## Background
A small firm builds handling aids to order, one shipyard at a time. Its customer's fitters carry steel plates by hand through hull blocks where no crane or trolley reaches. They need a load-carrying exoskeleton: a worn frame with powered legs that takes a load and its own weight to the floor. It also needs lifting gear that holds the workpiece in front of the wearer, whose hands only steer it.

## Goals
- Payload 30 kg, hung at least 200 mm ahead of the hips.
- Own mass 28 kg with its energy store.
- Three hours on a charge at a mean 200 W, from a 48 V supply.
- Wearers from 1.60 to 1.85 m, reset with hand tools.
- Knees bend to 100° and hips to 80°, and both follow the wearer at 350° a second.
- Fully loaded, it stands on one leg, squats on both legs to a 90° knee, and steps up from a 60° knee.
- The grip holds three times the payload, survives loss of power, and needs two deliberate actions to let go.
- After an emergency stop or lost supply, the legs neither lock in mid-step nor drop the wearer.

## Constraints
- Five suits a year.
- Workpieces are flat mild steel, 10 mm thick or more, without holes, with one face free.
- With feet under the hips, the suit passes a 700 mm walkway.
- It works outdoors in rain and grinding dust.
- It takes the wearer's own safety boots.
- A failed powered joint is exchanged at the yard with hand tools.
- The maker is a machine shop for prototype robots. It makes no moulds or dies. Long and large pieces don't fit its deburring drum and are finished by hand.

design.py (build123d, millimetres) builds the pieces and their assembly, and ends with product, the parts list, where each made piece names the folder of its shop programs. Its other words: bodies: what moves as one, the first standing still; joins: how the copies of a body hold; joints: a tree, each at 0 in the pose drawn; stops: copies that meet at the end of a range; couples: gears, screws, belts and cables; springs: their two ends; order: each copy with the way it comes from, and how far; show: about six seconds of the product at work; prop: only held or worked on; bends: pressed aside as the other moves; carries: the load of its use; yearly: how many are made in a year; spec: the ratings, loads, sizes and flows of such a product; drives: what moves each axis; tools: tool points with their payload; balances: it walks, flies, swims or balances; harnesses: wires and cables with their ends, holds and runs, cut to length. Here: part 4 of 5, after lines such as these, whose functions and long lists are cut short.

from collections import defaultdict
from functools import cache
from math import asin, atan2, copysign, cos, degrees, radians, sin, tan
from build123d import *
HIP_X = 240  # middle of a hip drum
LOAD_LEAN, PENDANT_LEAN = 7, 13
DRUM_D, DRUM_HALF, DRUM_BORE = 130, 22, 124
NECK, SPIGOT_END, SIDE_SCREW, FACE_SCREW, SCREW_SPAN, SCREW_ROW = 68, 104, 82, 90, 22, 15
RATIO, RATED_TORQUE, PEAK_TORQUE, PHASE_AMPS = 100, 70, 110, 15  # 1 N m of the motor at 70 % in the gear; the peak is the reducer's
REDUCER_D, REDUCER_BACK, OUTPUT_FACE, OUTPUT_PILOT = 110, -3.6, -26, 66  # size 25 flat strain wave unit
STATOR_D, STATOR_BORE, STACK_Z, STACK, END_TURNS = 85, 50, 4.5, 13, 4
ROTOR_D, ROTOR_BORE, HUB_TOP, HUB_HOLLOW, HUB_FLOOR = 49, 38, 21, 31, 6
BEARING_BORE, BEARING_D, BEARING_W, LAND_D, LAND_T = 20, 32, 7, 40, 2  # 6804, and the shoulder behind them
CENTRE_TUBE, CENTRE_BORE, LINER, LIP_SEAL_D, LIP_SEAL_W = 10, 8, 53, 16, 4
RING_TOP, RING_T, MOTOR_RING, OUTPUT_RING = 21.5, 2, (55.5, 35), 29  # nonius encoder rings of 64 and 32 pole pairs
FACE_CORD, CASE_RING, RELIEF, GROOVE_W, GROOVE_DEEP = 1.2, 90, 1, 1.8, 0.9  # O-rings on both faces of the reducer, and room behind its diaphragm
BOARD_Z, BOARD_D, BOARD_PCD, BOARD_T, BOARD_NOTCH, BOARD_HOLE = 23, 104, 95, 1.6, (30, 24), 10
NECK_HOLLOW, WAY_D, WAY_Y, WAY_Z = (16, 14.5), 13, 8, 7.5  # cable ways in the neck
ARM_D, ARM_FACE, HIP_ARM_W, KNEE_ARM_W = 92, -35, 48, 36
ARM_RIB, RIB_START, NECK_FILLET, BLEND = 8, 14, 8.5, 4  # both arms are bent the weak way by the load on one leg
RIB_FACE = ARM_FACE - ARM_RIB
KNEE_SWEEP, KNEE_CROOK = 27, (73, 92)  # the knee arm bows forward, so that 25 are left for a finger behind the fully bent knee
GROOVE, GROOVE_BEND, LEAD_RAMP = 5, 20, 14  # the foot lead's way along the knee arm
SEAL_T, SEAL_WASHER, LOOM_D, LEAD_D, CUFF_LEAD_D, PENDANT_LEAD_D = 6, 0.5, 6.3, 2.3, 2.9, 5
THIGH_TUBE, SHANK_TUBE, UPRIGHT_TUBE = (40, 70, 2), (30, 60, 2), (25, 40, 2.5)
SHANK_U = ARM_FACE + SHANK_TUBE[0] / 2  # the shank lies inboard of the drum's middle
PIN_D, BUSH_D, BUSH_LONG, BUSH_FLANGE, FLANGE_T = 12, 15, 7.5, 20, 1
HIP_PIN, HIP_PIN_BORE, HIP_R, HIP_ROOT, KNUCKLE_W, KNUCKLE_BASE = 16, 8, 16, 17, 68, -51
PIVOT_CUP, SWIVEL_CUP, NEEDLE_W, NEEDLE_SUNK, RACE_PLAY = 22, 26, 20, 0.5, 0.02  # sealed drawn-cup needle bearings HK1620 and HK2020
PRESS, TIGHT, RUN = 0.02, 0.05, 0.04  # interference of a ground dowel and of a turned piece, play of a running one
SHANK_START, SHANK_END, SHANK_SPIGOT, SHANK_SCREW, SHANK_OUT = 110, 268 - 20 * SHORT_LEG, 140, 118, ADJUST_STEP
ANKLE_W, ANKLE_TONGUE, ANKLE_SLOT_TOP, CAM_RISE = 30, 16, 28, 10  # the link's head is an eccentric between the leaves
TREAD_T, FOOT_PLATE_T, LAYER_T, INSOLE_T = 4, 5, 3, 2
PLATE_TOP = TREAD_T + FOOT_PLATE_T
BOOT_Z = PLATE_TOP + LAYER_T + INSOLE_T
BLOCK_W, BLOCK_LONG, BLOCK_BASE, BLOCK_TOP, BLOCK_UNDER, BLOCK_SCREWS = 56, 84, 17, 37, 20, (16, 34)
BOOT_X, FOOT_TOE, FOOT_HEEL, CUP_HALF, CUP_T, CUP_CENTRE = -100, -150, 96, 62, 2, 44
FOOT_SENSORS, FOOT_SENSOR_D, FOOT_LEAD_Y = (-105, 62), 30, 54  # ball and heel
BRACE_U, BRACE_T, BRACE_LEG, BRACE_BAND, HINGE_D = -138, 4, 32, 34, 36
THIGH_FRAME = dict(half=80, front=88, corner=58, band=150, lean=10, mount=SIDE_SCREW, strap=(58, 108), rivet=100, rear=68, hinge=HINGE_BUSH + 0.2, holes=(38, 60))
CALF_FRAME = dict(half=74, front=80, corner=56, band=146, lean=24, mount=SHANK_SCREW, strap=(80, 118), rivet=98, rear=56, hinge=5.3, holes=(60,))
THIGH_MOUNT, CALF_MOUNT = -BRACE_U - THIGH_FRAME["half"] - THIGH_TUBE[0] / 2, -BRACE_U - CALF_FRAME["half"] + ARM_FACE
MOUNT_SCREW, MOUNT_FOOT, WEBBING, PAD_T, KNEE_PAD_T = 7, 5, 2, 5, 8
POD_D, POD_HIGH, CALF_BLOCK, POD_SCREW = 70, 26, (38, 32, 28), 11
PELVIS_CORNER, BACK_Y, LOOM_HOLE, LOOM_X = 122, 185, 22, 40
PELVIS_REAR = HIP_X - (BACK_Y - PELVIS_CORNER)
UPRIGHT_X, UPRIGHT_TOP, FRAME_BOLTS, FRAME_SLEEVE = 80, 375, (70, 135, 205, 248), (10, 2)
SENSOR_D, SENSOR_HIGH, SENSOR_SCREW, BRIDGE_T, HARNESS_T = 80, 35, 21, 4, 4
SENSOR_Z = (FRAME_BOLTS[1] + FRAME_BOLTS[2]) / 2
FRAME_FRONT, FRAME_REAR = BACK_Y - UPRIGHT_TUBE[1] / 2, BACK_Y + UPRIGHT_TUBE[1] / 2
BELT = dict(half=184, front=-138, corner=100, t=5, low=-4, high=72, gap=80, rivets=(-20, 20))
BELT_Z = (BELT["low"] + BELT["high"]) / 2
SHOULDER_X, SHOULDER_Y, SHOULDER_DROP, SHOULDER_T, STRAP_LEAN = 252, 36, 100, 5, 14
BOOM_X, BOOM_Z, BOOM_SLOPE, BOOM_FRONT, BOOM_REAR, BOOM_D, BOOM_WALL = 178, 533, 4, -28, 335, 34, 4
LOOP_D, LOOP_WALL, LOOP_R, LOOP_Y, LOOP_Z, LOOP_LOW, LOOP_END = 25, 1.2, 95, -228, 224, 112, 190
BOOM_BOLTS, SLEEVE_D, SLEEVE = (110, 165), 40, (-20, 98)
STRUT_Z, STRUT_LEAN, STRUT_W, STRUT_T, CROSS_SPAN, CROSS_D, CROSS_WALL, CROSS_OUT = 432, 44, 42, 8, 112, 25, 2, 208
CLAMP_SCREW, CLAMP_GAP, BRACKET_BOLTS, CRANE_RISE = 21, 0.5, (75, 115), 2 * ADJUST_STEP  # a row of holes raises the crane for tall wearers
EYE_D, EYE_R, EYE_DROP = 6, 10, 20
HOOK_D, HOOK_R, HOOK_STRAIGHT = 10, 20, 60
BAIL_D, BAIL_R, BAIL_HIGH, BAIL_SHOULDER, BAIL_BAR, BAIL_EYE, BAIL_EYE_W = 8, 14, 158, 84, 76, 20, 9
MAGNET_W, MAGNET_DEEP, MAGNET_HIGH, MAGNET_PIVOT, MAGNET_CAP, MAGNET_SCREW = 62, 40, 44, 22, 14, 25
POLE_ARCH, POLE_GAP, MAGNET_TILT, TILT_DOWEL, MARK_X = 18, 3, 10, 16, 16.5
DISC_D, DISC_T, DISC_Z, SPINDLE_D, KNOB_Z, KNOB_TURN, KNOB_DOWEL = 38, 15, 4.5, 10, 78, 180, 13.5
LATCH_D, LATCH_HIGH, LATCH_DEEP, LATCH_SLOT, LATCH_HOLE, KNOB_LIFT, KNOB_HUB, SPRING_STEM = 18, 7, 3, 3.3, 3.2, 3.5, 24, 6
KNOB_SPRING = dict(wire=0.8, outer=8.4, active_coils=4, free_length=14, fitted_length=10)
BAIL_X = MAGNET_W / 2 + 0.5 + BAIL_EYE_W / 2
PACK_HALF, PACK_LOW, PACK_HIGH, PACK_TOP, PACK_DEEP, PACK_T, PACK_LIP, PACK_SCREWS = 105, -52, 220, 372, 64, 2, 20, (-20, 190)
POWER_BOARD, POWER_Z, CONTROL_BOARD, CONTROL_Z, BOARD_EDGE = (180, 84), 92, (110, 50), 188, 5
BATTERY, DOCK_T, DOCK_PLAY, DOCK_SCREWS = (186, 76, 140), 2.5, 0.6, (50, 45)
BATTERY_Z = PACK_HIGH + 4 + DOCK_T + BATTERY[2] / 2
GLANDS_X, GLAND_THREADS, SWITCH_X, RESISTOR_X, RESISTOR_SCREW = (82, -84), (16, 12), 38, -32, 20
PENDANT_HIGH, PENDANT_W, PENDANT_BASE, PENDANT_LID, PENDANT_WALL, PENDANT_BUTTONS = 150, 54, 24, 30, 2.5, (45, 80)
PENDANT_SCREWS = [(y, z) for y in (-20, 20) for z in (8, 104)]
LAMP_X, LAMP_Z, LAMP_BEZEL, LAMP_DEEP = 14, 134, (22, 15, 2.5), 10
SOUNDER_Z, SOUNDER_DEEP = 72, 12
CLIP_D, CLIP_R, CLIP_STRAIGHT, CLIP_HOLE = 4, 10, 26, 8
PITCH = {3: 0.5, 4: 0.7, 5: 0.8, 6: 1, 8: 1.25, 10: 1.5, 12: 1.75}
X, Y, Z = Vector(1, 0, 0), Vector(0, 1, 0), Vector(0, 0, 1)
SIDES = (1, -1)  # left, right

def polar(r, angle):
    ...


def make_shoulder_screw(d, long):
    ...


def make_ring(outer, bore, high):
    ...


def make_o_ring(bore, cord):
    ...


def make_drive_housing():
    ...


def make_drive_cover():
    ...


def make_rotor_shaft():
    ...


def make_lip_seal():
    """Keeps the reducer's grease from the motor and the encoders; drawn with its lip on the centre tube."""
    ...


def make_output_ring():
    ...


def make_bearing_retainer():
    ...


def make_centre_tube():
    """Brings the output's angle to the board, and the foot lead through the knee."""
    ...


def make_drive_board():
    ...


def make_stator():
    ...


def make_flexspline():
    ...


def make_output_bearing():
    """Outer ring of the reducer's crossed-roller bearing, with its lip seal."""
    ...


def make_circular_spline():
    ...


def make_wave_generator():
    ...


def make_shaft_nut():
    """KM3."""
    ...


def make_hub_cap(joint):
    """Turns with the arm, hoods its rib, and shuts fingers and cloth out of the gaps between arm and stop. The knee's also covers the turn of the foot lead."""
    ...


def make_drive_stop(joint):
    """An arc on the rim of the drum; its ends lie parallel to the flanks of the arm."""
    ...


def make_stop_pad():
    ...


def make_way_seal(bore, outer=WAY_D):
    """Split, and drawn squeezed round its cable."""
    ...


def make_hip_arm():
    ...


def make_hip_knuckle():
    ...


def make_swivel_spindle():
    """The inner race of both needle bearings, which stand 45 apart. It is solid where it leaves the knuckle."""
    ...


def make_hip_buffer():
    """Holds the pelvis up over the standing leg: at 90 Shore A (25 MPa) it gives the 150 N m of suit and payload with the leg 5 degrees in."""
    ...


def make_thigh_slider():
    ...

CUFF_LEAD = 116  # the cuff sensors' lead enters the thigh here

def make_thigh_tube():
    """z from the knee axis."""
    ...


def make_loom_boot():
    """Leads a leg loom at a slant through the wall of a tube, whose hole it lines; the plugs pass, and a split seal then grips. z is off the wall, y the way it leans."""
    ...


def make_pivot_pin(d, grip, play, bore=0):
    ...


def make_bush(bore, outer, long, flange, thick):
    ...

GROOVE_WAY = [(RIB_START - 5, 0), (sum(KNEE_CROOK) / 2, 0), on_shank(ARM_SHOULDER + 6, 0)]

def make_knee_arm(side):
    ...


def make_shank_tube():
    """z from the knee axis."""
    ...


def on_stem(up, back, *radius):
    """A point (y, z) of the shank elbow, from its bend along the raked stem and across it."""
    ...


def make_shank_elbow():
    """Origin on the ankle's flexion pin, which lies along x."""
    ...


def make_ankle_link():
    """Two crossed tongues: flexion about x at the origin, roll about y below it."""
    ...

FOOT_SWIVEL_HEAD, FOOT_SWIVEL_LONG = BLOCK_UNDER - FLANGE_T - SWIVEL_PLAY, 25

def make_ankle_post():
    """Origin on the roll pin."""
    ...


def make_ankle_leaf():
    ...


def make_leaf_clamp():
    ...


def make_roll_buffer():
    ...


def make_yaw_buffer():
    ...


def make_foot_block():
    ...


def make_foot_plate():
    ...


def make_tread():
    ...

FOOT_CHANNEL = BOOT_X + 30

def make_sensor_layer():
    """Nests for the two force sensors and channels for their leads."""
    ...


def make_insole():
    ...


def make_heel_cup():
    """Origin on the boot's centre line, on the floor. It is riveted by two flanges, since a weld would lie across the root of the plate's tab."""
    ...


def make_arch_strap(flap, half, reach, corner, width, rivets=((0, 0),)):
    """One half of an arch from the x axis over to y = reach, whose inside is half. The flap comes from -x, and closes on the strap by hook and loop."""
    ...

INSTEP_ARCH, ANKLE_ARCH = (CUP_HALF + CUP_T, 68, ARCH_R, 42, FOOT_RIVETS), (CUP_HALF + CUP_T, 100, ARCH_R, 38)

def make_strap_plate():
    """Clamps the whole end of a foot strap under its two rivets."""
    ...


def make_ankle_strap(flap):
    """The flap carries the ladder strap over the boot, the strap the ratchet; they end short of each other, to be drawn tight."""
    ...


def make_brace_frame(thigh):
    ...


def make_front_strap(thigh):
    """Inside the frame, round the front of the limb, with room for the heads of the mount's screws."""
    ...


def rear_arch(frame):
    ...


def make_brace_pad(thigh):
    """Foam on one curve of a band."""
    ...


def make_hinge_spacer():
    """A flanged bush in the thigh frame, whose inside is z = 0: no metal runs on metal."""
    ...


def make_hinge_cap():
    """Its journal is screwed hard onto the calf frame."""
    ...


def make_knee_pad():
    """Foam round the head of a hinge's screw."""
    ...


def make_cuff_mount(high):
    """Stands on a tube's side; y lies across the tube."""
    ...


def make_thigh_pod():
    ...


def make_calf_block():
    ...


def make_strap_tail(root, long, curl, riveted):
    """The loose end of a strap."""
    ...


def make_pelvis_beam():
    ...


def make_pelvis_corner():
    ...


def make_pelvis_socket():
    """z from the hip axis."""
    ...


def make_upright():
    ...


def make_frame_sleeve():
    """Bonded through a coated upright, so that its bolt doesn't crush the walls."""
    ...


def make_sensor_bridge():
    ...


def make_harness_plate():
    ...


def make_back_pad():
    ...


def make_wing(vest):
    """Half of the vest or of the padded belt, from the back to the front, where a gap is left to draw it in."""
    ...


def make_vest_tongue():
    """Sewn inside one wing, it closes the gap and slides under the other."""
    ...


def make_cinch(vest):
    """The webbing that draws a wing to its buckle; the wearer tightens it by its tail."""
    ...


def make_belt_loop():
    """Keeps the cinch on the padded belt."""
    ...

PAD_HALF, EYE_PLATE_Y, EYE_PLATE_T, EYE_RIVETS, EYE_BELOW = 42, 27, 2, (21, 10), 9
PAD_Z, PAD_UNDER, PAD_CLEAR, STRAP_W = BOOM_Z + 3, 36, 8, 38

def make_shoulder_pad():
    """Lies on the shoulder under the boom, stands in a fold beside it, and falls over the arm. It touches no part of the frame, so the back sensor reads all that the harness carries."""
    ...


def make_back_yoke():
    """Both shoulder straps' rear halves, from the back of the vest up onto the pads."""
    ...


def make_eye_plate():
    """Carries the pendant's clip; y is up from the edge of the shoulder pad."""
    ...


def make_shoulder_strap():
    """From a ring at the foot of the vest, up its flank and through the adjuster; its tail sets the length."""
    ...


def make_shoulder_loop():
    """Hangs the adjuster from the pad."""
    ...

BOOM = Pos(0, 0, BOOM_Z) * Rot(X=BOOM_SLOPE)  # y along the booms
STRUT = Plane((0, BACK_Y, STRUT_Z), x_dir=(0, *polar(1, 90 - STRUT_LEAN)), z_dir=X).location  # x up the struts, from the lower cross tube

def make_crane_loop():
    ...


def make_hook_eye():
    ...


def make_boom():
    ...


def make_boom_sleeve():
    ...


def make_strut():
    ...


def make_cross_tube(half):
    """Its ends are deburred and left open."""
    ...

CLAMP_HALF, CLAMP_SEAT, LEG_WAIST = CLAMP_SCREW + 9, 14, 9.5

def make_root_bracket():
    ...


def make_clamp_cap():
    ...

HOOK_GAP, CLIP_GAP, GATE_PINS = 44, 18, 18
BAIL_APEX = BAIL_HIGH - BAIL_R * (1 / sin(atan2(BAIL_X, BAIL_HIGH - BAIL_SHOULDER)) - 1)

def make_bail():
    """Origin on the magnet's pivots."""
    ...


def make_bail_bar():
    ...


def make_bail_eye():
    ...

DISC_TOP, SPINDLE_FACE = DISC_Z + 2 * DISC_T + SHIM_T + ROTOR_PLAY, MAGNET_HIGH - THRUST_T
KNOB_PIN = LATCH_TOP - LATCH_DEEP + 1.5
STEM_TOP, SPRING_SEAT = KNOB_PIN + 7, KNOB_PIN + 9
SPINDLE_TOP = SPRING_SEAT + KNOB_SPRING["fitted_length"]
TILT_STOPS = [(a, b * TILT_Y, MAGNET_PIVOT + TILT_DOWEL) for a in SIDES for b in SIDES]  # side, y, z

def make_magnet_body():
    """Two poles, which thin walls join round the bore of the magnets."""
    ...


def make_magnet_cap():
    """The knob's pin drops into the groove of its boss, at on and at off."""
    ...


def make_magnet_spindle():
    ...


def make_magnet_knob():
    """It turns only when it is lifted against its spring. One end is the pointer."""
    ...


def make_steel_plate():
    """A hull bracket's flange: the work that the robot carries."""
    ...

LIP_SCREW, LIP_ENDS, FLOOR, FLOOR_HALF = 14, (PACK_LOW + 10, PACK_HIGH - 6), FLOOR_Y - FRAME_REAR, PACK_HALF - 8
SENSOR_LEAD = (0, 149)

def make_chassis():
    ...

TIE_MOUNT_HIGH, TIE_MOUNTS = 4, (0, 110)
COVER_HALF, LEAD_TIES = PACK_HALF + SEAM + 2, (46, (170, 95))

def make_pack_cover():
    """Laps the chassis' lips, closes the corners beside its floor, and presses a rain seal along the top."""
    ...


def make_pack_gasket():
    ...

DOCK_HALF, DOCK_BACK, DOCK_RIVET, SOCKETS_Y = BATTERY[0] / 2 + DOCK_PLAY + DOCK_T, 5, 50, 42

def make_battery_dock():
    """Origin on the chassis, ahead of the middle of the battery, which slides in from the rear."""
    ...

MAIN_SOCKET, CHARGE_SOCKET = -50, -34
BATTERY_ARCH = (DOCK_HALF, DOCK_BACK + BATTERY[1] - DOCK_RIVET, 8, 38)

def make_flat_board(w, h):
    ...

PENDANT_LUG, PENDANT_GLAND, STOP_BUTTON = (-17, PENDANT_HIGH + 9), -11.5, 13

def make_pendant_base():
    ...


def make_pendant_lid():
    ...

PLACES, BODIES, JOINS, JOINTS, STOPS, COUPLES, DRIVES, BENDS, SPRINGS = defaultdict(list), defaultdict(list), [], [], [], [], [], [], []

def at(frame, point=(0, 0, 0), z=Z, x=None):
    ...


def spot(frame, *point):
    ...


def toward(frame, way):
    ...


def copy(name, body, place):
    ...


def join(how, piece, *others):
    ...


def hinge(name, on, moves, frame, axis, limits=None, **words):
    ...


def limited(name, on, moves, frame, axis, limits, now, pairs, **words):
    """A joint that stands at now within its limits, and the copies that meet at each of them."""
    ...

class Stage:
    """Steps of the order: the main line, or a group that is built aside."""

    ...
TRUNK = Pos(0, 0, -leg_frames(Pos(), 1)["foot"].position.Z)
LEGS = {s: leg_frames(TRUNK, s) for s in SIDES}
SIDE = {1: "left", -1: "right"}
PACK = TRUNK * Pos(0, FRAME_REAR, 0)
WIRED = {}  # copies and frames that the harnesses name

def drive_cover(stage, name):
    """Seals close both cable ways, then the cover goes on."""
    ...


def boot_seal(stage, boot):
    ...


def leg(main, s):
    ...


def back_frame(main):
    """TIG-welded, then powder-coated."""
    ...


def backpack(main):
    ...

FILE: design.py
def crane(main):
    strut, boom = TRUNK * STRUT, TRUNK * BOOM
    brackets = []
    for s in SIDES:
        brackets.append(copy("Root bracket", "trunk", strut * Pos(0, 0, s * UPRIGHT_X)))
        main.step(brackets[-1:], [0, 0, 1], 90)
        outer, inner = (s * (UPRIGHT_X + k * UPRIGHT_TUBE[0] / 2) for k in SIDES)
        main.screws("ISO4762", 8, 35, "trunk", TRUNK, [(outer, BACK_Y, STRUT_Z - d) for d in BRACKET_BOLTS], s * X)
        main.put("Nut M8", "trunk", *[at(TRUNK, (inner, BACK_Y, STRUT_Z - d), -s * X) for d in BRACKET_BOLTS], travel=20)

    # TIG-welded frame
    stage = Stage("crane frame")
    tubes = [stage.put("Lower cross tube", "trunk", strut)]
    struts = [stage.put("Strut", "trunk", strut * Pos(0, 0, s * BOOM_X), way=s * Z, travel=50) for s in SIDES]
    tubes.append(stage.put("Upper cross tube", "trunk", strut * Pos(CROSS_SPAN, 0, 0), way=Y, travel=50))
    along = {s: boom * Pos(s * BOOM_X, 0, 0) * Rot(X=-90) for s in SIDES}
    booms = stage.put("Boom", "trunk", *along.values(), way=-Y, travel=30)
    for plate, tube in zip(struts, booms):
        join("weld", plate, tube, *tubes)
    sleeves = stage.put("Boom sleeve", "trunk", *along.values(), way=-Z, travel=140)
    for tube, sleeve, plug in zip(booms, sleeves, stage.put("Tube plug", "trunk", *[p * Pos(0, 0, BOOM_REAR) for p in along.values()], travel=20)):
        join("glue", tube, sleeve)
        join("press", tube, plug)
    main.take(stage, toward(strut, Y), 40)
    for s in SIDES:
        for x, tube in zip((0, CROSS_SPAN), tubes):
            place = strut * Pos(x, 0, s * UPRIGHT_X)
            join("clamp", tube, main.put("Clamp cap", "trunk", place, way=Y, travel=30))  # screws at 4 N m
            main.screws("ISO4762", 8, 30, "trunk", place, [(k * CLAMP_SCREW, CLAMP_SEAT, 0) for k in SIDES], Y)

    stage = Stage("crane loop")
    loop = stage.put("Crane loop", "trunk", TRUNK)
    eye = TRUNK * Pos(0, LOOP_Y, LOOP_Z - LOOP_D / 2)
    join("weld", loop, stage.put("Hook eye", "trunk", eye, way=-Z, travel=20))
    main.take(stage, toward(boom, -Y), 240)
    for s in SIDES:
        main.screws("ISO7380", 6, 45, "trunk", boom, [(s * (BOOM_X + BOOM_D / 2), y, 0) for y in BOOM_BOLTS], s * X)  # in shear: their lock nuts are only snug
        main.put("Nut M6", "trunk", *[at(boom, (s * (BOOM_X - BOOM_D / 2), y, 0), -s * X) for y in BOOM_BOLTS], travel=20)
    return eye * Pos(0, 0, (EYE_D + HOOK_D) / 2 - EYE_DROP - EYE_R)

def pendant(main):
    sag = CLIP_HOLE / 2 - CLIP_D / 2 - 0.08
    place = at(TRUNK, (SHOULDER_X + SHOULDER_T, SHOULDER_Y + EYE_PLATE_Y, PAD_Z - SHOULDER_DROP), X, Y)
    eye = main.put("Eye plate", "trunk", place, travel=20)
    main.rivets(SHOULDER_T + EYE_PLATE_T, "trunk", *[place * Pos(0, y, EYE_PLATE_T) for y in EYE_RIVETS])
    top = Pos((place * Pos(0, -EYE_BELOW, EYE_PLATE_T / 2)).position - Z * sag)
    swung = lambda drop, angle: {"at": spot(top, 0, 0, -drop), "axis": [0, 1, 0], "angle": angle}
    clip = main.put("Pendant clip", "trunk", top * Rot(Z=90), way=None, turn=swung(CLIP_R, -90), path=[[-CLIP_STRAIGHT / 2, 0, 0], [0, 0, -40]])
    frame = top * Pos(0, 0, -2 * CLIP_R - CLIP_STRAIGHT - sag + 0.15) * Rot(X=-PENDANT_LEAN) * Pos(-PENDANT_LUG[0], 0, -PENDANT_LUG[1])
    stage = Stage("pendant")
    base = stage.put("Pendant base", "trunk", frame)
    buttons = stage.put("Push button", "trunk", *[at(frame, (-PENDANT_BASE, 0, z), -X, Y) for z in PENDANT_BUTTONS], travel=25)
    stage.put("Panel nut M12", "trunk", *[at(frame, (PENDANT_WALL - PENDANT_BASE, 0, z), X, Y) for z in PENDANT_BUTTONS], travel=25)
    gland = stage.put("Pendant gland", "trunk", at(frame, (PENDANT_GLAND, 0, 0), -Z, Y), travel=20)
    stage.put("Gland nut", "trunk", frame * Pos(PENDANT_GLAND, 0, PENDANT_WALL) * Rot(Z=90), travel=12)
    main.take(stage, turn=swung(CLIP_R + CLIP_STRAIGHT, -90), path=[[0, 0, CLIP_STRAIGHT / 2], [50, 0, 0]])
    main.put("Clip gate", "trunk", top * Pos(CLIP_R, 0, -CLIP_R - (CLIP_STRAIGHT + CLIP_GAP) / 2), way=Y, travel=20)  # it comes with the clip, and springs shut
    join("linked", clip, base, eye)
    WIRED["laid"] = main.steps[-1]["put"][-1]
    lid = Stage("pendant lid")
    lid.put("Pendant lid", "trunk", frame)
    stop = lid.put("Stop button", "trunk", frame * Pos(STOP_BUTTON, 0, PENDANT_HIGH), travel=40)
    lid.put("Panel nut M16", "trunk", at(frame, (STOP_BUTTON, 0, PENDANT_HIGH - PENDANT_WALL), -Z, Y), travel=24)
    signals = {}
    for name, nut, side, z in (("Warning lamp", "Panel nut M12", -1, LAMP_Z), ("Sounder", "Panel nut M16", 1, SOUNDER_Z)):
        wall = at(frame, (LAMP_X, side * PENDANT_W / 2, z), side * Y, X)
        signals[name] = lid.put(name, "trunk", wall, travel=20), wall
        lid.put(nut, "trunk", at(wall, (0, 0, -PENDANT_WALL), -Z, Y), travel=SOUNDER_DEEP if side > 0 else LAMP_DEEP - 2)
    main.take(lid, toward(frame, X), 50)
    main.tapping("trunk", frame, [(-3, y, z) for y, z in PENDANT_SCREWS], -X)
    WIRED["pendant"] = dict(frame=frame, buttons=buttons, gland=gland, stop=stop, base=base, signals=signals)


def lifting_gear(main, top):
    """Snap hook, bail, magnet and the plate on it."""
    bottom = top * Pos(0, 0, -2 * HOOK_R - HOOK_STRAIGHT) * Rot(Y=LOAD_LEAN)
    pivot = bottom * Pos(0, 0, (HOOK_D + BAIL_D) / 2 - BAIL_APEX)
    face = pivot * Pos(0, 0, -MAGNET_PIVOT)
    main.put("Snap hook", "hook", top, way=None, turn={"at": spot(top, 0, 0, -HOOK_R), "axis": [1, 0, 0], "angle": -90}, path=[[0, HOOK_STRAIGHT / 2, 0], [0, 0, -60]])
    stage, magnet = Stage("lifting magnet"), Stage("magnet")
    bail = stage.put("Bail", "bail", pivot)
    eyes = [stage.put("Bail eye", "bail", at(pivot, (s * (BAIL_X - BAIL_EYE_W / 2), 0, 0), s * X, Z), way=-X, travel=20) for s in SIDES]
    join("weld", bail, *eyes, stage.put("Bail bar", "bail", pivot, way=Y, travel=20))
    body = magnet.put("Magnet body", "magnet", face)
    join("press", body, magnet.put("Dowel 3x12", "magnet", face * Pos(KNOB_DOWEL, 0, 0.5), travel=50))
    join("glue", body, magnet.put("Disc magnet", "magnet", face * Pos(0, 0, DISC_Z), travel=50))
    magnet.put("Magnet shim", "magnet", face * Pos(0, 0, DISC_Z + DISC_T), travel=40)
    rotor = Stage("magnet rotor")
    spindle = rotor.put("Magnet spindle", "magnet rotor", face)
    dowel = rotor.put("Dowel 3x18", "magnet rotor", face * Pos(KNOB_DOWEL, 0, MAGNET_HIGH + 3.5 - 18), travel=25)
    join("press", spindle, dowel)
    join("glue", spindle, rotor.put("Disc magnet", "magnet rotor", face * Pos(0, 0, DISC_TOP - DISC_T), way=-Z, travel=20))
    magnet.take(rotor, toward(face, Z), 40)
    magnet.put("Thrust washer", "magnet", face * Pos(0, 0, SPINDLE_FACE), travel=50)
    cap = magnet.put("Magnet cap", "magnet", face * Pos(0, 0, MAGNET_HIGH), travel=50)
    magnet.screws("ISO4762", 4, 16, "magnet", face, [(s * MAGNET_SCREW, 0, MAGNET_HIGH + MAGNET_CAP - 5) for s in SIDES], Z)
    knob = magnet.put("Magnet knob", "magnet knob", face, travel=35)
    latch = magnet.put("Latch pin", "magnet knob", at(face, (0, -KNOB_HUB / 2, KNOB_PIN), Y), travel=30)
    join("glue", knob, latch)  # epoxy takes up the scatter of the sintered hole
    spring = magnet.put("Knob spring", "magnet rotor", face * Pos(0, 0, SPRING_SEAT), travel=20)
    magnet.put("Wide washer", "magnet rotor", face * Pos(0, 0, SPINDLE_TOP), travel=15)
    magnet.screws("ISO7380", 3, 8, "magnet rotor", face, [(0, 0, SPINDLE_TOP + 0.8)], Z)
    stage.take(magnet, toward(face, -Y), 40)
    stage.put("Shoulder screw 6x10", "magnet", *[at(pivot, (s * (MAGNET_W / 2 + 10), 0, 0), s * X) for s in SIDES], travel=30)
    stops = stage.put("Dowel 5x16", "magnet", *[at(face, (s * (MAGNET_W / 2 - 8), y, z), s * X) for s, y, z in TILT_STOPS], travel=20)
    join("press", body, *stops)
    main.take(stage, path=[[0, 0, 36], [0, -70, 0]])
    opening = top * Pos(0, -HOOK_R, -HOOK_R - HOOK_STRAIGHT / 2)
    gate = main.put("Hook gate", "hook", opening, way=-Y, travel=20)  # the hook comes with its gate, which swings in and is screwed shut
    join("press", gate, *main.put("Gate pin", "hook", *[at(opening, (-HOOK_D / 2, 0, s * GATE_PINS), X) for s in SIDES], travel=15))
    main.put("Steel plate", "magnet", face, way=-Z, travel=30)  # the two soft poles hold it with some 1,100 N
    hinge("hook swing", "trunk", "hook", top, X, slack=True)
    hinge("bail swing", "hook", "bail", bottom, Y, slack=True)
    limited("magnet tilt", "bail", "magnet", pivot, X, (-MAGNET_TILT, MAGNET_TILT), 0, [(stops[1], bail), (stops[0], bail)], slack=True)
    # Two actions release the load: lift the knob, then turn it
    limited("magnet switch", "magnet", "magnet rotor", face * Pos(0, 0, MAGNET_HIGH), Z, (-KNOB_TURN, 0), 0, [(dowel, cap)] * 2, holds_by=[latch, cap], after={"knob lift": KNOB_LIFT})
    limited("knob lift", "magnet rotor", "magnet knob", face * Pos(0, 0, KNOB_PIN), Z, (0, KNOB_LIFT), 0, [(latch, cap), (latch, spindle)], type="slide")
    SPRINGS.append({"copy": spring, "from": ["magnet knob", spot(face, 0, 0, SPRING_SEAT)], "to": ["magnet rotor", spot(face, 0, 0, SPINDLE_TOP)]})
    WIRED["tool"] = (body, spot(face, 0, 0, 0))


def build():
    main = Stage()
    back_frame(main)
    backpack(main)
    for s in SIDES:
        leg(main, s)
    hook_top = crane(main)
    pendant(main)

    # The looms are laid, and the covers close over them
    for s in SIDES:
        for name, cuff in zip(("Thigh pod", "Calf block"), WIRED[SIDE[s] + " brace"].values()):
            cuff["housing"] = main.put(name, cuff["body"], cuff["front"], travel=20)
            main.tapping(cuff["body"], cuff["front"], [(0, k * POD_SCREW, -BRACE_T) for k in SIDES], -Z, 13)
        for tube in (" pelvis", " thigh"):
            boot_seal(main, WIRED[SIDE[s] + tube])
        for joint in (" hip", " knee"):
            drive_cover(main, SIDE[s] + joint)
    WIRED["cover"] = main.put("Pack cover", "trunk", PACK, way=Y, travel=80)
    for s in SIDES:
        main.screws("ISO7380", 3, 8, "trunk", PACK, [(s * COVER_HALF, LIP_SCREW, z) for z in PACK_SCREWS], s * X)
    lifting_gear(main, hook_top)
    for s in SIDES:
        wired = WIRED[SIDE[s] + " foot"]
        boot = main.put("Boot", SIDE[s] + " foot", wired["boot"] * Pos(0, 0, BOOT_Z), travel=60)
        join("rests", wired["insole"], boot)  # the wearer steps in with both flaps open, and straps it down
    return main.steps


ORDER = build()


# ======== Wiring. The pendant's lead, the battery leads and the cuff leads hang outside
#
# 47 V, 20 A   battery with its BMS and 20 A fuse > battery lead, AWG12 > main switch > fuse 20 A > DC contactor, with precharge
# 47 V, 8 A    a slow 8 A fuse for each drive > hip and knee looms, AWG16 > drive board > bridge, 15 A and 24 A peak > motor lead, AWG16
# 47 V, 5 A    in pulses: slow fuse 2.5 A > resistor lead, AWG20 > brake chopper, which a Zener diode fires at 58 V if the controller doesn't
# 12 V, 1.5 A  fuse 1 A > converter ahead of the contactor > fuse 1.5 A > link > control board > back sensor, lamp, sounder; > looms > the drives' logic
# Charging     through the battery's own BMS and its 5 A fuse > charging lead, AWG20
# 5 V, 3.3 V   on each board: both encoder chips, the processor; from the knee boards the foot and cuff sensors
# CAN          one bus for each leg, ended on its two drive boards, and one for the back sensor; each pair is twisted in its loom
# Stop         one contact of the button carries the contactor's coil and the precharge. The other closes the RUN wire of every loom, without
#              which no gate driver has a supply; the controller reads it too
# Braking      without RUN, supply or processor, the foot sensors alone decide, on a supercapacitor; the STANCE wire tells the hip. A leg that
#              stands has its windings shorted, and is damped by 12 N m for each degree a second: in a squat, suit and payload sink at 6 degrees a second on
#              both legs, and rest on the stop of a straight knee. A leg in the air coasts, so that the wearer can end his step and walk out
# Overload     a knee that carries more than 110 N m has its windings shorted too, so that it sinks instead of giving way
# Warning      the pendant's lamp is green when ready. At 20 % of charge it turns red and the sounder beeps; at 10 %, well ahead of the BMS, the
#              controller halts with straight knees. A fault, or a processor that has stopped, leaves red lamp and sounder on
# Sealing      where wires enter a knee drum they are bedded in glue-lined shrink tube, on which the split seal closes

BUS = (("+12V", "red"), ("GND", "black"), ("CAN_H", "yellow"), ("CAN_L", "green"))


def plug(board, ref, **words):
    return {"board": board, "ref": ref, **words}


def terminal(on, by, frame, point, out, row, **words):
    return {"on": on, "by": by, "at": spot(frame, *point), "out": toward(frame, out), "row": toward(frame, row), **words}


def hold(frame, point, along, **words):
    return {"at": spot(frame, *point), "along": toward(frame, along), **words}


def way(frame, *points):
    return [spot(frame, *p) for p in points]


def harness(name, after, ends, holds, runs, wires):
    return {"name": name, "after": after, "ends": ends, "holds": holds, "runs": runs, "wires": wires}


def in_boot(boot):
    return hold(boot["seat"], (0, 0, SEAL_T / 2), Z, by=boot["seal"], after=boot["seal"])


def in_clip(clip, place):
    return hold(place, (9, 0, 2.7), Y, by=clip)


def in_gland(gland, place):
    return hold(place, (0, 0, 17), Z, by=gland)


def on_band(cuff, frame, side, angle=35):
    """A tie round the curve of a cuff's band."""
    c, s = polar(1, angle)
    r = frame["corner"] + 1.5
    return hold(cuff["front"], (side * (frame["half"] - frame["corner"] + r * s), 0, r * c - frame["corner"]), Vector(side * c, 0, -s), tie=cuff["frame"])


def on_mount(mount, place):
    return hold(place, (0, 0, TIE_MOUNT_HIGH + PENDANT_LEAD_D / 2), X, tie=mount)


def in_seal(unit, side):
    return hold(unit["fixed"], (NECK - SEAL_T / 2, side * WAY_Y, WAY_Z), -X, by=unit["seals"][side], after=unit["seals"][side])


def neck(fixed):
    """From the far end of a drive's neck to the loom's way."""
    return way(fixed, (SPIGOT_END, WAY_Y / 2, 0), (NECK + 10, WAY_Y, WAY_Z))


def drive_loom(s, joint):
    """Supply and bus of one drive, through the pelvis; the knee's goes on in a loop behind the hip."""
    name, knee = f"{SIDE[s]} {joint}", joint == "knee"
    unit, outlet = WIRED[name], {(1, False): 1, (1, True): 2, (-1, True): 3, (-1, False): 4}[s, knee]
    fixed, x, level = unit["fixed"], s * (LOOM_X + (-4 if knee else 4)), -6 if knee else 6
    ends = {"feed": plug(WIRED["power"], f"J1{outlet}", keyed="labels"), "bus": plug(WIRED["power"], f"J2{outlet}", keyed="labels"),
            "supply": plug(unit["board"], "J1"), "node": plug(unit["board"], "J2")}
    holds = {"pack": hold(PACK, (x, 16, 10), -Z - Y), "drum": in_seal(unit, 1)}
    pelvis = way(TRUNK, (x, FRAME_REAR, 0), (x + s * 22, BACK_Y, level), (s * (PELVIS_REAR - 10), BACK_Y, level))
    runs = [["feed", 33, "pack"], ["bus", 50 if knee else 40, "pack"], ["drum", 37, "supply"], ["drum", 42, "node"]]
    if knee:
        holds |= {"pelvis": in_boot(WIRED[SIDE[s] + " pelvis"]), "thigh": in_boot(WIRED[SIDE[s] + " thigh"])}
        loop = way(LEGS[s]["thigh"], (s * 20, 95, -35), (-s * 40, 140, -60), (-s * 50, 150, -105), (-s * 5, 90, -140))
        runs += [{"via": ["pack", 260, *pelvis, "pelvis", 475, *loop, "thigh"], "cover": "braid"}, {"via": ["thigh", 125, *neck(fixed), "drum"], "cover": "shrink"}]
    else:
        runs += [{"via": ["pack", 325, *pelvis, spot(TRUNK, s * HIP_X, PELVIS_CORNER + 6, level), *neck(fixed), "drum"], "cover": "braid"}]
    side = SIDE[s].upper()
    wires = [[f"DRIVE_{outlet}>VBUS", "feed.2", "supply.2", "AWG16 red silicone", 8], ["GND", "feed.1", "supply.1", "AWG16 black silicone", 8],
             ["RUN", "bus.5", "node.5", "AWG26 white PTFE", 0.01], [side + "_STANCE>STANCE", "bus.6", "node.6", "AWG26 blue PTFE", 0.01]]
    wires += [[net, f"bus.{k}", f"node.{k}", f"AWG26 {colour} PTFE", 0.1]
              for k, (net, (_, colour)) in enumerate(zip(("+12V>AUX_12V", "GND", side + "_H>CAN_H", side + "_L>CAN_L"), BUS), 1)]
    return harness(name + " loom", WIRED["laid"], ends, holds, runs, wires)


def motor_lead(name):
    unit = WIRED[name]
    fixed = unit["fixed"]
    ends = {"winding": terminal(unit["stator"], "lead", fixed, (-39.3, -9, STACK_Z + STACK + 2.6), -X + Z / 4, Y, pitch=3), "bridge": plug(unit["board"], "J5")}
    wires = [["PHASE_" + phase, f"winding.{k}", f"bridge.{k}", f"AWG16 {colour} silicone", PHASE_AMPS] for k, (phase, colour) in enumerate(zip("UVW", ("red", "yellow", "black")), 1)]
    return harness(name + " motor lead", WIRED["laid"], ends, {}, [["winding", 42, spot(fixed, -54, 2, BOARD_Z + 1), "bridge"]], wires)


def ankle_plug(s, way, other):
    """One half of the sealed plug pair at which the foot parts from the leg."""
    ankle = LEGS[s]["ankle"]
    return {"by": "M5 4", "body": SIDE[s] + " shank", "at": spot(ankle, -s * (ANKLE_W / 2 + 4), 0, ANKLE_PLUG), "out": toward(ankle, way), "mates": f"{SIDE[s]} {other}.plug"}


FOOT_CORES, ANKLE_PLUG = (("BALL", "ball.1", "white"), ("KEEP", "ball.2", "red"), ("HEEL", "heel.1", "blue"), ("KEEP", "heel.2", "red")), 92


def foot_lead(s):
    """Along the knee's axis, in the arm's groove, and down inside the shank, where it snakes with the 40 that the longest shank takes and 20 to spare."""
    unit, ankle = WIRED[SIDE[s] + " knee"], LEGS[s]["ankle"]
    moving, floor = unit["moving"], RIB_FACE + GROOVE - 1.5
    shank = moving * Rot(Z=s * KNEE_SWEEP)
    ends = {"board": plug(unit["board"], "J4", fitted_in_place=True), "plug": ankle_plug(s, Z, "sole lead")}
    holds = {"arm": hold(moving, (0, 0, ARM_FACE + SEAL_T / 2), -Z, by=unit["centre"], after=unit["centre"]),
             "groove": hold(moving, (DRUM_D / 2, 0, floor), X, by="glue", on=unit["arm"]),
             "ramp": hold(shank, (SHANK_START, 0, ARM_FACE + 4.5), X, by="glue", on=unit["arm"])}
    snake = [(SHANK_SPIGOT + 10 + 22 * k, 12 * (-1) ** k, SHANK_U) for k in range(6)]
    stem = lambda up, inboard=0: (-s * inboard, *on_stem(up, 0))
    runs = [["board", 80, *way(unit["fixed"], (-7, -5, BOARD_Z + 6), (0, 0, RING_TOP - 2)), "arm"],
            {"via": ["arm", 70, spot(moving, RIB_START, 0, floor), "groove", 80, *way(moving, *[(x, s * y, floor) for x, y in GROOVE_WAY[1:]]), "ramp",
                     295, *way(shank, *snake), *way(ankle, stem(5, 14)), "plug"], "cover": "sleeve"}]
    wires = [[net, f"board.{k}", f"plug.{k}", f"AWG28 {colour} PTFE", 0.01] for k, (net, _, colour) in enumerate(FOOT_CORES, 1)]
    return harness(SIDE[s] + " foot lead", WIRED[SIDE[s] + " foot"]["laid"], ends, holds, runs, wires)


def sole_lead(s):
    """In a loop round the ankle, and under the insole to both force sensors."""
    foot_set, f = WIRED[SIDE[s] + " foot"], LEGS[s]
    sole, level, channel = foot_set["boot"], PLATE_TOP + LAYER_T / 2, s * (FOOT_CHANNEL - BOOT_X)
    ends = {"plug": ankle_plug(s, -Z, "foot lead")}
    for name, sensor, y in zip(("ball", "heel"), foot_set["sensors"], FOOT_SENSORS):
        ends[name] = terminal(sensor, "lead", sole, (s * FOOT_SENSOR_D / 2, y, level), s * X, Y, pitch=1)
    holds = {"shank": in_clip(*WIRED[SIDE[s] + " shank"]["clip"]), "foot": in_clip(*foot_set["clip"]),
             "sole": hold(sole, (channel + s * 12, FOOT_LEAD_Y, level), -s * X, by="glue", on=foot_set["plate"])}
    runs = [{"via": ["plug", 29, "shank", 175, spot(f["post"], -s * 10, 45, 12), spot(f["foot"], s * 20, 52, 36), "foot"], "cover": "sleeve"},
            ["foot", 65, spot(f["foot"], -s * 28, 49, BLOCK_BASE), "sole"], ["sole", 30, "heel"],
            ["sole", 180, *way(sole, (channel, FOOT_LEAD_Y - 18, level), (channel, FOOT_SENSORS[0] + 12, level)), "ball"]]
    wires = [[net, f"plug.{k}", pin, f"AWG28 {colour} PTFE", 0.01] for k, (net, pin, colour) in enumerate(FOOT_CORES, 1)]
    return harness(SIDE[s] + " sole lead", foot_set["laid"], ends, holds, runs, wires)


def cuff_lead(s):
    """Out of the thigh to the upper cuff, and on in a loose loop down the inside of the knee."""
    unit, (thigh, calf), knee = WIRED[SIDE[s] + " knee"], WIRED[SIDE[s] + " brace"].values(), LEGS[s]["knee"]
    ends = {"board": plug(unit["board"], "J3", fitted_in_place=True),
            "thigh": terminal(thigh["sensor"], "lead", thigh["front"], (s * 4.3, 0, 2.5), s * X, Y, pitch=1),
            "calf": terminal(calf["sensor"], "lead", calf["front"], (s * 4.3, 0, 2.5), s * X, Y, pitch=1)}
    holds = {"frame": hold(thigh["ahead"], (s * (thigh["half"] + 2), -24, 0), -Y, tie=thigh["frame"]), "pod": hold(thigh["front"], (s * 20, 0, 5), -s * X),
             "upper": on_band(thigh, THIGH_FRAME, -s), "lower": on_band(calf, CALF_FRAME, s), "drum": in_seal(unit, -1)}
    runs = [["board", 42, "drum"], {"via": ["drum", 135, *way(knee, (-s * 4, 0, CUFF_LEAD - 8), (-s * 22, 0, CUFF_LEAD), (-s * 45, -6, CUFF_LEAD + 22)), "frame"], "cover": "shrink"},
            {"via": ["frame", 110, spot(thigh["ahead"], s * 64, -76, 0), "pod"], "cover": "sleeve"}, ["pod", 17, "thigh"], ["pod", 80, spot(thigh["front"], 0, 0, 9), "upper"],
            {"via": ["upper", 520, *way(thigh["place"], (-s * 88, -35, 130), (-s * 102, -5, 30)),
                     *way(calf["place"], (s * 110, 30, 130), (s * 105, 0, 215), (s * 68, -40, 190)), "lower"], "cover": "grey sleeve"},
            ["lower", 50, "calf"]]
    wires = [[net, f"board.{3 * n + k}", f"{cuff}.{k}", f"AWG28 {colour} PTFE", 0.01] for n, cuff in enumerate(("thigh", "calf"))
             for k, (net, colour) in enumerate((("+3V3", "red"), (cuff.upper() + "_CUFF", "white"), ("GND", "black")), 1)]
    return harness(SIDE[s] + " cuff lead", WIRED["laid"], ends, holds, runs, wires)


PACK_FLOOR = PACK * Pos(0, FLOOR, PACK_LOW)


def battery_lead():
    """Down the left of the pack, with the charging lead, and in through its floor to the main switch."""
    socket = lambda by, z: terminal(WIRED["battery"], by, PACK, (BATTERY[0] / 2, PACK_T + SOCKETS_Y, BATTERY_Z + z), X, Y)
    pole = lambda side: terminal(WIRED["switch"], "screw", PACK_FLOOR, (SWITCH_X, side * 5, 34), Z, X)
    ends = {"battery": socket("XT60", MAIN_SOCKET), "charge": socket("XT30", CHARGE_SOCKET), "in": pole(1), "out": pole(-1), "board": plug(WIRED["power"], "J1", fitted_in_place=True),
            "charger": {"by": "open", "body": "trunk", "at": spot(PACK, 180, 225, -55), "out": toward(PACK, Vector(-1, -4, 4).normalized())}}  # a capped XT30 socket
    holds = {name: hold(PACK, (COVER_HALF + 9.5, LEAD_TIES[0], z), -Z, tie=WIRED["cover"], after=WIRED["cover"]) for name, z in zip(("upper", "lower"), LEAD_TIES[1])}
    holds |= {"fork": hold(PACK, (COVER_HALF + 22, LEAD_TIES[0], PACK_HIGH - 12), -Z), "bow": hold(PACK, (158, 125, -20), -Z),
              "gland": in_gland(WIRED["glands"][0], at(PACK_FLOOR, (GLANDS_X[0], 0, 0), -Z, X)), "inside": hold(PACK_FLOOR, (GLANDS_X[0], 0, 28), Z)}
    runs = [["battery", 51, "fork"], ["charge", 70, "fork"], {"via": ["fork", 42, "upper", 80, "lower"], "cover": "braid"}, ["lower", 160, spot(PACK, 145, 95, 45), "bow"],
            {"via": ["lower", 270, *way(PACK, (160, 110, 70), (170, 170, 10)), "charger"], "cover": "red sleeve"},
            {"via": ["bow", 310, *way(PACK, (155, 135, -115), (115, 80, -160)), "gland"], "cover": "orange braid"}, ["gland", 47, "inside"],
            ["inside", 68, "board"], ["inside", 90, spot(PACK_FLOOR, 58, 10, 62), "in"], ["out", 68, spot(PACK_FLOOR, 55, -12, 55), "board"]]
    wires = [["CELLS", "battery.2", "in.1", "AWG12 red silicone", 20], ["BATTERY", "out.1", "board.2", "AWG12 red silicone", 20], ["GND", "battery.1", "board.1", "AWG12 black silicone", 20],
             ["CHARGE", "charge.2", "charger.2", "AWG20 red silicone", 4], ["GND", "charge.1", "charger.1", "AWG20 black silicone", 4]]
    return harness("battery lead", WIRED["laid"], ends, holds, runs, wires)


def pack_leads():
    link = [[net, f"power.{k}", f"control.{k}", "AWG26 grey", 0.3] for k, net in enumerate(LINK_PINS, 1)]
    sensor = terminal(WIRED["back sensor"], "lead", TRUNK, (0, FRAME_FRONT - BRIDGE_T, SENSOR_Z), Y, X, pitch=1.2)
    lug = lambda side: terminal(WIRED["resistor"], "solder", PACK_FLOOR, (RESISTOR_X + side * 29, 0, PACK_T + 9.5), Z, X)
    return [harness("board link", WIRED["laid"], {"power": plug(WIRED["power"], "J4"), "control": plug(WIRED["control"], "J1")}, {}, [["power", 70, "control"]], link),
            harness("back sensor lead", WIRED["laid"], {"sensor": sensor, "board": plug(WIRED["control"], "J2", fitted_in_place=True)},
                    {"wall": hold(PACK, (SENSOR_LEAD[0], PACK_T / 2, SENSOR_LEAD[1]), Y, by=WIRED["grommet"])},
                    [{"via": ["sensor", 53, "wall", 62, spot(PACK, 0, 32, SENSOR_LEAD[1] + 10), "board"], "cover": "twisted"}],
                    [[net, f"sensor.{k}", f"board.{k}", f"AWG26 {colour}", 0.1] for k, (net, colour) in enumerate(BUS, 1)]),
            harness("resistor lead", WIRED["laid"], {"board": plug(WIRED["power"], "J2"), "a": lug(1), "b": lug(-1)}, {"fork": hold(PACK, (-12, 28, 5), -Z)},
                    [["board", 45, "fork", 48, "a"], ["fork", 75, "b"]], [["BRAKE_FEED", "board.1", "a.1", "AWG20 red silicone", 2], ["CHOPPER", "board.2", "b.1", "AWG20 black silicone", 2]])]


def pendant_lead():
    """Under the pelvis to the left of the belt, where its slack is coiled, and up to the pendant. Lamp and sounder branch off to the control board."""
    unit, belt = WIRED["pendant"], WIRED["cinches"][1, BELT_Z]
    frame, side = unit["frame"], BELT["half"] + WEBBING + PENDANT_LEAD_D / 2 + 0.5
    (lamp, front), (sounder, rear) = unit["signals"].values()
    ends = {"board": plug(WIRED["power"], "J3", fitted_in_place=True), "control": plug(WIRED["control"], "J3", fitted_in_place=True),
            "stop": terminal(unit["stop"], "solder", frame, (STOP_BUTTON, 0, PENDANT_HIGH - 24), -Z, Y, pitch=3),
            "lamp": terminal(lamp, "solder", front, (0, 0, -LAMP_DEEP), -Z, X, pitch=2.5), "sounder": terminal(sounder, "solder", rear, (0, 0, -SOUNDER_DEEP), -Z, X, pitch=4),
            **{name: terminal(button, "solder", frame, (13 - PENDANT_BASE, 0, z), X, Y, pitch=4) for name, button, z in zip("ab", unit["buttons"], PENDANT_BUTTONS)}}
    holds = {"pack": in_gland(WIRED["glands"][1], at(PACK_FLOOR, (GLANDS_X[1], 0, 0), -Z, X)), "box": in_gland(unit["gland"], at(frame, (PENDANT_GLAND, 0, 0), -Z, Y)),
             **{name: on_mount(*mount) for name, mount in zip(("right", "left"), WIRED["tie mounts"])},
             **{name: hold(PACK, (9 - PACK_HALF, PACK_T + 1.4, z), -Z, by="tape", on=WIRED["chassis"]) for name, z in (("high", 160), ("low", 50))},
             "branch": hold(PACK_FLOOR, (GLANDS_X[1], -6, 40), -Z), "belt": hold(TRUNK, (side, 30, BELT_Z + 21), -Y, by="tape", on=belt),
             "coil": hold(TRUNK, (side, -34, BELT_Z + 5), Z + Y / 2, by="tape", on=belt), "fork": hold(frame, (6, 0, 28), Z)}
    coil = way(TRUNK, (side + 3, -50, 57), (side - 6, -100, 35), (side - 4, -100, -12), (side + 1, -58, -14))
    runs = [["board", 70, "branch", 59, "pack"], ["control", 62, "high", 112, "low", 74, "branch"],
            {"via": ["pack", 155, spot(PACK, -60, 15, -100), "right", 115, "left", 235, *way(TRUNK, (160, 150, -25), (182, 95, 40)), "belt", 305, *coil, "coil", 210, "box"], "cover": "sleeve"},
            ["box", 60, "fork", 26, "a"], ["fork", 65, "b"], ["fork", 105, spot(frame, 14, 0, 80), "stop"], ["fork", 75, spot(frame, 16, -8, 50), "sounder"], ["fork", 125, spot(frame, 8, -11, 100), "lamp"]]
    cores = {"board": (("+12V", "stop.1", "red"), ("COIL", "stop.2", "orange"), ("RUN", "stop.3", "yellow"), ("GND", "stop.4", "black"),
                       ("KEY_A", "a.1", "green"), ("GND", "a.2", "brown"), ("KEY_B", "b.1", "blue"), ("GND", "b.2", "grey")),
             "control": (("+12V", "lamp.1", "red"), ("GREEN", "lamp.2", "white"), ("RED", "lamp.3", "pink"), ("+12V", "sounder.1", "red"), ("SOUND", "sounder.2", "violet"))}
    wires = [[net, f"{end}.{k}", pin, f"AWG26 {colour}", 0.15] for end, some in cores.items() for k, (net, pin, colour) in enumerate(some, 1)]
    return harness("pendant lead", WIRED["laid"], ends, holds, runs, wires)


LINK_PINS = ["+12V", "GND", "LEFT_H", "LEFT_L", "RIGHT_H", "RIGHT_L", "CONTACTOR", "PRECHARGE", "BRAKE", "BUS_SENSE", "STOP", "KEY_A", "KEY_B", "GND"]
HARNESSES = [*[lead(s) for lead in (foot_lead, sole_lead, cuff_lead) for s in SIDES], *[motor_lead(f"{SIDE[s]} {joint}") for s in SIDES for joint in ("hip", "knee")],
             *[drive_loom(s, joint) for s in SIDES for joint in ("hip", "knee")], *pack_leads(), battery_lead(), pendant_lead()]

MOTOR = "frameless brushless motor 85 x 13, 48 V, 1 N m at 15 A, 2.5 N m peak, 6600 rpm"
REDUCER = "strain wave reducer, flat hat type, size 25, 100:1, 75 N m mean, 110 repeated, 184 momentary, with crossed-roller output bearing and lip seal"


def tapped(d, points, depth, pitch=None):
    return [{"male": False, "d": d, "pitch": pitch or PITCH[d], "from": list(p), "to": [p[0], p[1], p[2] + depth]} for p in points]


def male(d, pitch, start, end):
    return {"male": True, "d": d, "pitch": pitch, "from": [0, 0, start], "to": [0, 0, end]}


def made(name, material, finish, **words):
    return {name: {"folder": name.lower().replace(" ", "_"), "material": material, "finish": finish, **words}}


def stride(swing, stand, hip, knee, seconds):
    """One leg swings while the other carries."""
    return {"move": {f"{swing} hip": hip, f"{swing} knee": knee, f"{swing} ankle": max(hip - knee, -12), f"{swing} hip out": -4 * bool(hip), f"{swing} hip turn": -8 * bool(hip),
                     f"{swing} ankle roll": (-4 if swing == "left" else 4) * bool(hip), f"{swing} foot turn": 5 * bool(hip), f"{stand} hip": 0, f"{stand} knee": 0}, "seconds": seconds}


if __name__ == "__main__":
    assembly = Compound(children=[
        *[place * make_drive_housing() for place in PLACES["Drive housing"]],  # Drive housing
        *[place * make_drive_cover() for place in PLACES["Drive cover"]],  # Drive cover
        *[place * make_rotor_shaft() for place in PLACES["Rotor shaft"]],  # Rotor shaft
        *[place * make_bearing_retainer() for place in PLACES["Bearing retainer"]],  # Bearing retainer
        *[place * make_centre_tube() for place in PLACES["Centre tube"]],  # Centre tube
        *[place * make_drive_board() for place in PLACES["Drive board"]],  # Drive board
        *[place * make_hub_cap("Knee") for place in PLACES["Hub cap"]],  # Hub cap
        *[place * make_hub_cap("Hip") for place in PLACES["Hip hub cap"]],  # Hip hub cap
        *[place * make_drive_stop("Hip") for place in PLACES["Hip stop"]],  # Hip stop
        *[place * make_drive_stop("Knee") for place in PLACES["Knee stop"]],  # Knee stop
        *[place * make_stop_pad() for place in PLACES["Stop pad"]],  # Stop pad
        *[place * make_hip_arm() for place in PLACES["Hip arm"]],  # Hip arm
        *[place * make_hip_knuckle() for place in PLACES["Hip knuckle"]],  # Hip knuckle
        *[place * make_hip_buffer() for place in PLACES["Hip buffer"]],  # Hip buffer
        *[place * make_thigh_slider() for place in PLACES["Thigh slider"]],  # Thigh slider
        *[place * make_thigh_tube() for place in PLACES["Thigh tube"]],  # Thigh tube
        *[place * make_loom_boot() for place in PLACES["Loom boot"]],  # Loom boot
        *[place * make_pivot_pin(HIP_PIN, KNUCKLE_W, RACE_PLAY, HIP_PIN_BORE) for place in PLACES["Hip pin"]],  # Hip pin
        *[place * make_pivot_pin(PIN_D, ANKLE_W, RUN) for place in PLACES["Ankle pin"]],  # Ankle pin
        *[place * make_bush(PIN_D, BUSH_D, BUSH_LONG, BUSH_FLANGE, FLANGE_T) for place in PLACES["Pivot bush"]],  # Pivot bush
        *[place * make_swivel_spindle() for place in PLACES["Swivel spindle"]],  # Swivel spindle
        *[place * make_knee_arm(1) for place in PLACES["Left knee arm"]],  # Left knee arm
        *[place * make_knee_arm(-1) for place in PLACES["Right knee arm"]],  # Right knee arm
        *[place * make_shank_tube() for place in PLACES["Shank tube"]],  # Shank tube
        *[place * make_shank_elbow() for place in PLACES["Shank elbow"]],  # Shank elbow
        *[place * make_ankle_link() for place in PLACES["Ankle link"]],  # Ankle link
        *[place * make_ankle_post() for place in PLACES["Ankle post"]],  # Ankle post
        *[place * make_ankle_leaf() for place in PLACES["Ankle leaf"]],  # Ankle leaf
        *[place * make_leaf_clamp() for place in PLACES["Leaf clamp"]],  # Leaf clamp
        *[place * make_roll_buffer() for place in PLACES["Roll buffer"]],  # Roll buffer
        *[place * make_yaw_buffer() for place in PLACES["Yaw buffer"]],  # Yaw buffer
        *[place * make_foot_block() for place in PLACES["Foot block"]],  # Foot block
        *[place * make_foot_plate() for place in PLACES["Foot plate"]],  # Foot plate
        *[place * make_tread() for place in PLACES["Tread"]],  # Tread
        *[place * make_sensor_layer() for place in PLACES["Sensor layer"]],  # Sensor layer
        *[place * make_insole() for place in PLACES["Insole"]],  # Insole
        *[place * make_heel_cup() for place in PLACES["Heel cup"]],  # Heel cup
        *[place * make_arch_strap(False, *INSTEP_ARCH) for place in PLACES["Instep strap"]],  # Instep strap
        *[place * make_arch_strap(True, *INSTEP_ARCH) for place in PLACES["Instep flap"]],  # Instep flap
        *[place * make_ankle_strap(False) for place in PLACES["Ankle strap"]],  # Ankle strap
        *[place * make_ankle_strap(True) for place in PLACES["Ankle flap"]],  # Ankle flap
        *[place * make_strap_plate() for place in PLACES["Strap plate"]],  # Strap plate
        *[place * make_brace_frame(True) for place in PLACES["Thigh frame"]],  # Thigh frame
        *[place * make_brace_frame(False) for place in PLACES["Calf frame"]],  # Calf frame
        *[place * make_front_strap(True) for place in PLACES["Thigh front strap"]],  # Thigh front strap
        *[place * make_front_strap(False) for place in PLACES["Calf front strap"]],  # Calf front strap
        *[place * make_arch_strap(False, *rear_arch(THIGH_FRAME)) for place in PLACES["Thigh rear strap"]],  # Thigh rear strap
        *[place * make_arch_strap(True, *rear_arch(THIGH_FRAME)) for place in PLACES["Thigh rear flap"]],  # Thigh rear flap
        *[place * make_arch_strap(False, *rear_arch(CALF_FRAME)) for place in PLACES["Calf rear strap"]],  # Calf rear strap
        *[place * make_arch_strap(True, *rear_arch(CALF_FRAME)) for place in PLACES["Calf rear flap"]],  # Calf rear flap
        *[place * make_strap_tail(70, 110, -22, True) for place in PLACES["Calf strap tail"]],  # Calf strap tail
        *[place * make_brace_pad(True) for place in PLACES["Thigh pad"]],  # Thigh pad
        *[place * make_brace_pad(False) for place in PLACES["Calf pad"]],  # Calf pad
        *[place * make_knee_pad() for place in PLACES["Knee pad"]],  # Knee pad
        *[place * make_hinge_spacer() for place in PLACES["Hinge spacer"]],  # Hinge spacer
        *[place * make_hinge_cap() for place in PLACES["Hinge cap"]],  # Hinge cap
        *[place * make_cuff_mount(THIGH_MOUNT) for place in PLACES["Cuff mount"]],  # Cuff mount
        *[place * make_cuff_mount(CALF_MOUNT) for place in PLACES["Calf mount"]],  # Calf mount
        *[place * make_thigh_pod() for place in PLACES["Thigh pod"]],  # Thigh pod

        *[place * make_calf_block() for place in PLACES["Calf block"]],  # Calf block
        *[place * make_pelvis_beam() for place in PLACES["Pelvis beam"]],  # Pelvis beam
        *[place * make_pelvis_corner() for place in PLACES["Pelvis corner"]],  # Pelvis corner
        *[place * make_pelvis_socket() for place in PLACES["Pelvis socket"]],  # Pelvis socket
        *[place * make_upright() for place in PLACES["Upright"]],  # Upright
        *[place * make_frame_sleeve() for place in PLACES["Frame sleeve"]],  # Frame sleeve
        *[place * make_sensor_bridge() for place in PLACES["Sensor bridge"]],  # Sensor bridge
        *[place * make_harness_plate() for place in PLACES["Harness plate"]],  # Harness plate
        *[place * make_back_pad() for place in PLACES["Back pad"]],  # Back pad
        *[place * make_wing(True) for place in PLACES["Vest wing"]],  # Vest wing
        *[place * make_vest_tongue() for place in PLACES["Vest tongue"]],  # Vest tongue
        *[place * make_wing(False) for place in PLACES["Belt wing"]],  # Belt wing
        *[place * make_cinch(True) for place in PLACES["Vest cinch"]],  # Vest cinch
        *[place * make_cinch(False) for place in PLACES["Belt cinch"]],  # Belt cinch
        *[place * make_strap_tail(22, 88, 30, False) for place in PLACES["Belt tail"]],  # Belt tail
        *[place * make_belt_loop() for place in PLACES["Belt loop"]],  # Belt loop
        *[place * make_shoulder_pad() for place in PLACES["Shoulder pad"]],  # Shoulder pad
        *[place * make_eye_plate() for place in PLACES["Eye plate"]],  # Eye plate
        *[place * make_shoulder_strap() for place in PLACES["Shoulder strap"]],  # Shoulder strap
        *[place * make_shoulder_loop() for place in PLACES["Shoulder loop"]],  # Shoulder loop
        *[place * make_back_yoke() for place in PLACES["Back yoke"]],  # Back yoke
        *[place * make_crane_loop() for place in PLACES["Crane loop"]],  # Crane loop
        *[place * make_hook_eye() for place in PLACES["Hook eye"]],  # Hook eye
        *[place * make_boom() for place in PLACES["Boom"]],  # Boom
        *[place * make_boom_sleeve() for place in PLACES["Boom sleeve"]],  # Boom sleeve
        *[place * make_strut() for place in PLACES["Strut"]],  # Strut
        *[place * make_cross_tube(CROSS_OUT) for place in PLACES["Lower cross tube"]],  # Lower cross tube
        *[place * make_cross_tube(BOOM_X - STRUT_T / 2) for place in PLACES["Upper cross tube"]],  # Upper cross tube
        *[place * make_root_bracket() for place in PLACES["Root bracket"]],  # Root bracket
        *[place * make_clamp_cap() for place in PLACES["Clamp cap"]],  # Clamp cap
        *[place * make_bail() for place in PLACES["Bail"]],  # Bail
        *[place * make_bail_bar() for place in PLACES["Bail bar"]],  # Bail bar
        *[place * make_bail_eye() for place in PLACES["Bail eye"]],  # Bail eye
        *[place * make_magnet_body() for place in PLACES["Magnet body"]],  # Magnet body
        *[place * make_magnet_cap() for place in PLACES["Magnet cap"]],  # Magnet cap
        *[place * make_magnet_spindle() for place in PLACES["Magnet spindle"]],  # Magnet spindle
        *[place * make_magnet_knob() for place in PLACES["Magnet knob"]],  # Magnet knob
        *[place * make_ring(KNOB_SPRING["outer"], KNOB_SPRING["outer"] - 2 * KNOB_SPRING["wire"], KNOB_SPRING["fitted_length"]) for place in PLACES["Knob spring"]],  # Knob spring
        *[place * make_steel_plate() for place in PLACES["Steel plate"]],  # Steel plate
        *[place * make_chassis() for place in PLACES["Chassis"]],  # Chassis
        *[place * make_pack_cover() for place in PLACES["Pack cover"]],  # Pack cover
        *[place * make_pack_gasket() for place in PLACES["Pack gasket"]],  # Pack gasket
        *[place * make_battery_dock() for place in PLACES["Battery dock"]],  # Battery dock
        *[place * make_arch_strap(False, *BATTERY_ARCH) for place in PLACES["Battery strap"]],  # Battery strap
        *[place * make_arch_strap(True, *BATTERY_ARCH) for place in PLACES["Battery flap"]],  # Battery flap
        *[place * make_flat_board(*POWER_BOARD) for place in PLACES["Power board"]],  # Power board
        *[place * make_flat_board(*CONTROL_BOARD) for place in PLACES["Control board"]],  # Control board
        *[place * make_pendant_base() for place in PLACES["Pendant base"]],  # Pendant base
        *[place * make_pendant_lid() for place in PLACES["Pendant lid"]],  # Pendant lid
        *[place * make_stator() for place in PLACES["Stator"]],  # Stator
        *[place * make_ring(ROTOR_D, ROTOR_BORE, STACK + 1) for place in PLACES["Rotor"]],  # Rotor
        *[place * make_flexspline() for place in PLACES["Flexspline"]],  # Flexspline
        *[place * make_output_bearing() for place in PLACES["Output bearing"]],  # Output bearing
        *[place * make_circular_spline() for place in PLACES["Circular spline"]],  # Circular spline
        *[place * make_wave_generator() for place in PLACES["Wave generator"]],  # Wave generator
        *[place * make_ring(BEARING_D, 24.5, BEARING_W) for place in PLACES["Bearing outer ring"]],  # Bearing outer ring
        *[place * make_ring(23.8, BEARING_BORE, BEARING_W) for place in PLACES["Bearing inner ring"]],  # Bearing inner ring
        *[place * make_shaft_nut() for place in PLACES["Shaft nut"]],  # Shaft nut
        *[place * make_ring(*MOTOR_RING, RING_T) for place in PLACES["Motor encoder ring"]],  # Motor encoder ring
        *[place * make_output_ring() for place in PLACES["Output encoder ring"]],  # Output encoder ring
        *[place * make_o_ring(121, 1.5) for place in PLACES["Cover O-ring"]],  # Cover O-ring
        *[place * make_o_ring(CASE_RING, FACE_CORD) for place in PLACES["Case O-ring"]],  # Case O-ring
        *[place * make_o_ring(OUTPUT_PILOT, FACE_CORD) for place in PLACES["Output O-ring"]],  # Output O-ring
        *[place * make_lip_seal() for place in PLACES["Lip seal"]],  # Lip seal
        *[place * make_ring(5.8, 3.1, SEAL_WASHER) for place in PLACES["Sealing washer"]],  # Sealing washer
        *[place * make_way_seal(LOOM_D) for place in PLACES["Loom seal"]],  # Loom seal
        *[place * make_way_seal(CUFF_LEAD_D) for place in PLACES["Lead seal"]],  # Lead seal
        *[place * make_ring(CENTRE_BORE - RUN, 6, LINER) for place in PLACES["Lead liner"]],  # Lead liner
        *[place * make_way_seal(0) for place in PLACES["Blind seal"]],  # Blind seal
        *[place * make_way_seal(2, CENTRE_BORE) for place in PLACES["Centre seal"]],  # Centre seal
        *[place * make_way_seal(0, CENTRE_BORE) for place in PLACES["Centre plug"]],  # Centre plug
        *[place * make_shoulder_screw(6, 10) for place in PLACES["Shoulder screw 6x10"]],  # Shoulder screw 6x10
        *[place * make_shoulder_screw(12, FOOT_SWIVEL_LONG) for place in PLACES["Shoulder screw 12x25"]],  # Shoulder screw 12x25
        *[place * make_ring(PIVOT_CUP, HIP_PIN, NEEDLE_W) for place in PLACES["Pivot bearing"]],  # Pivot bearing
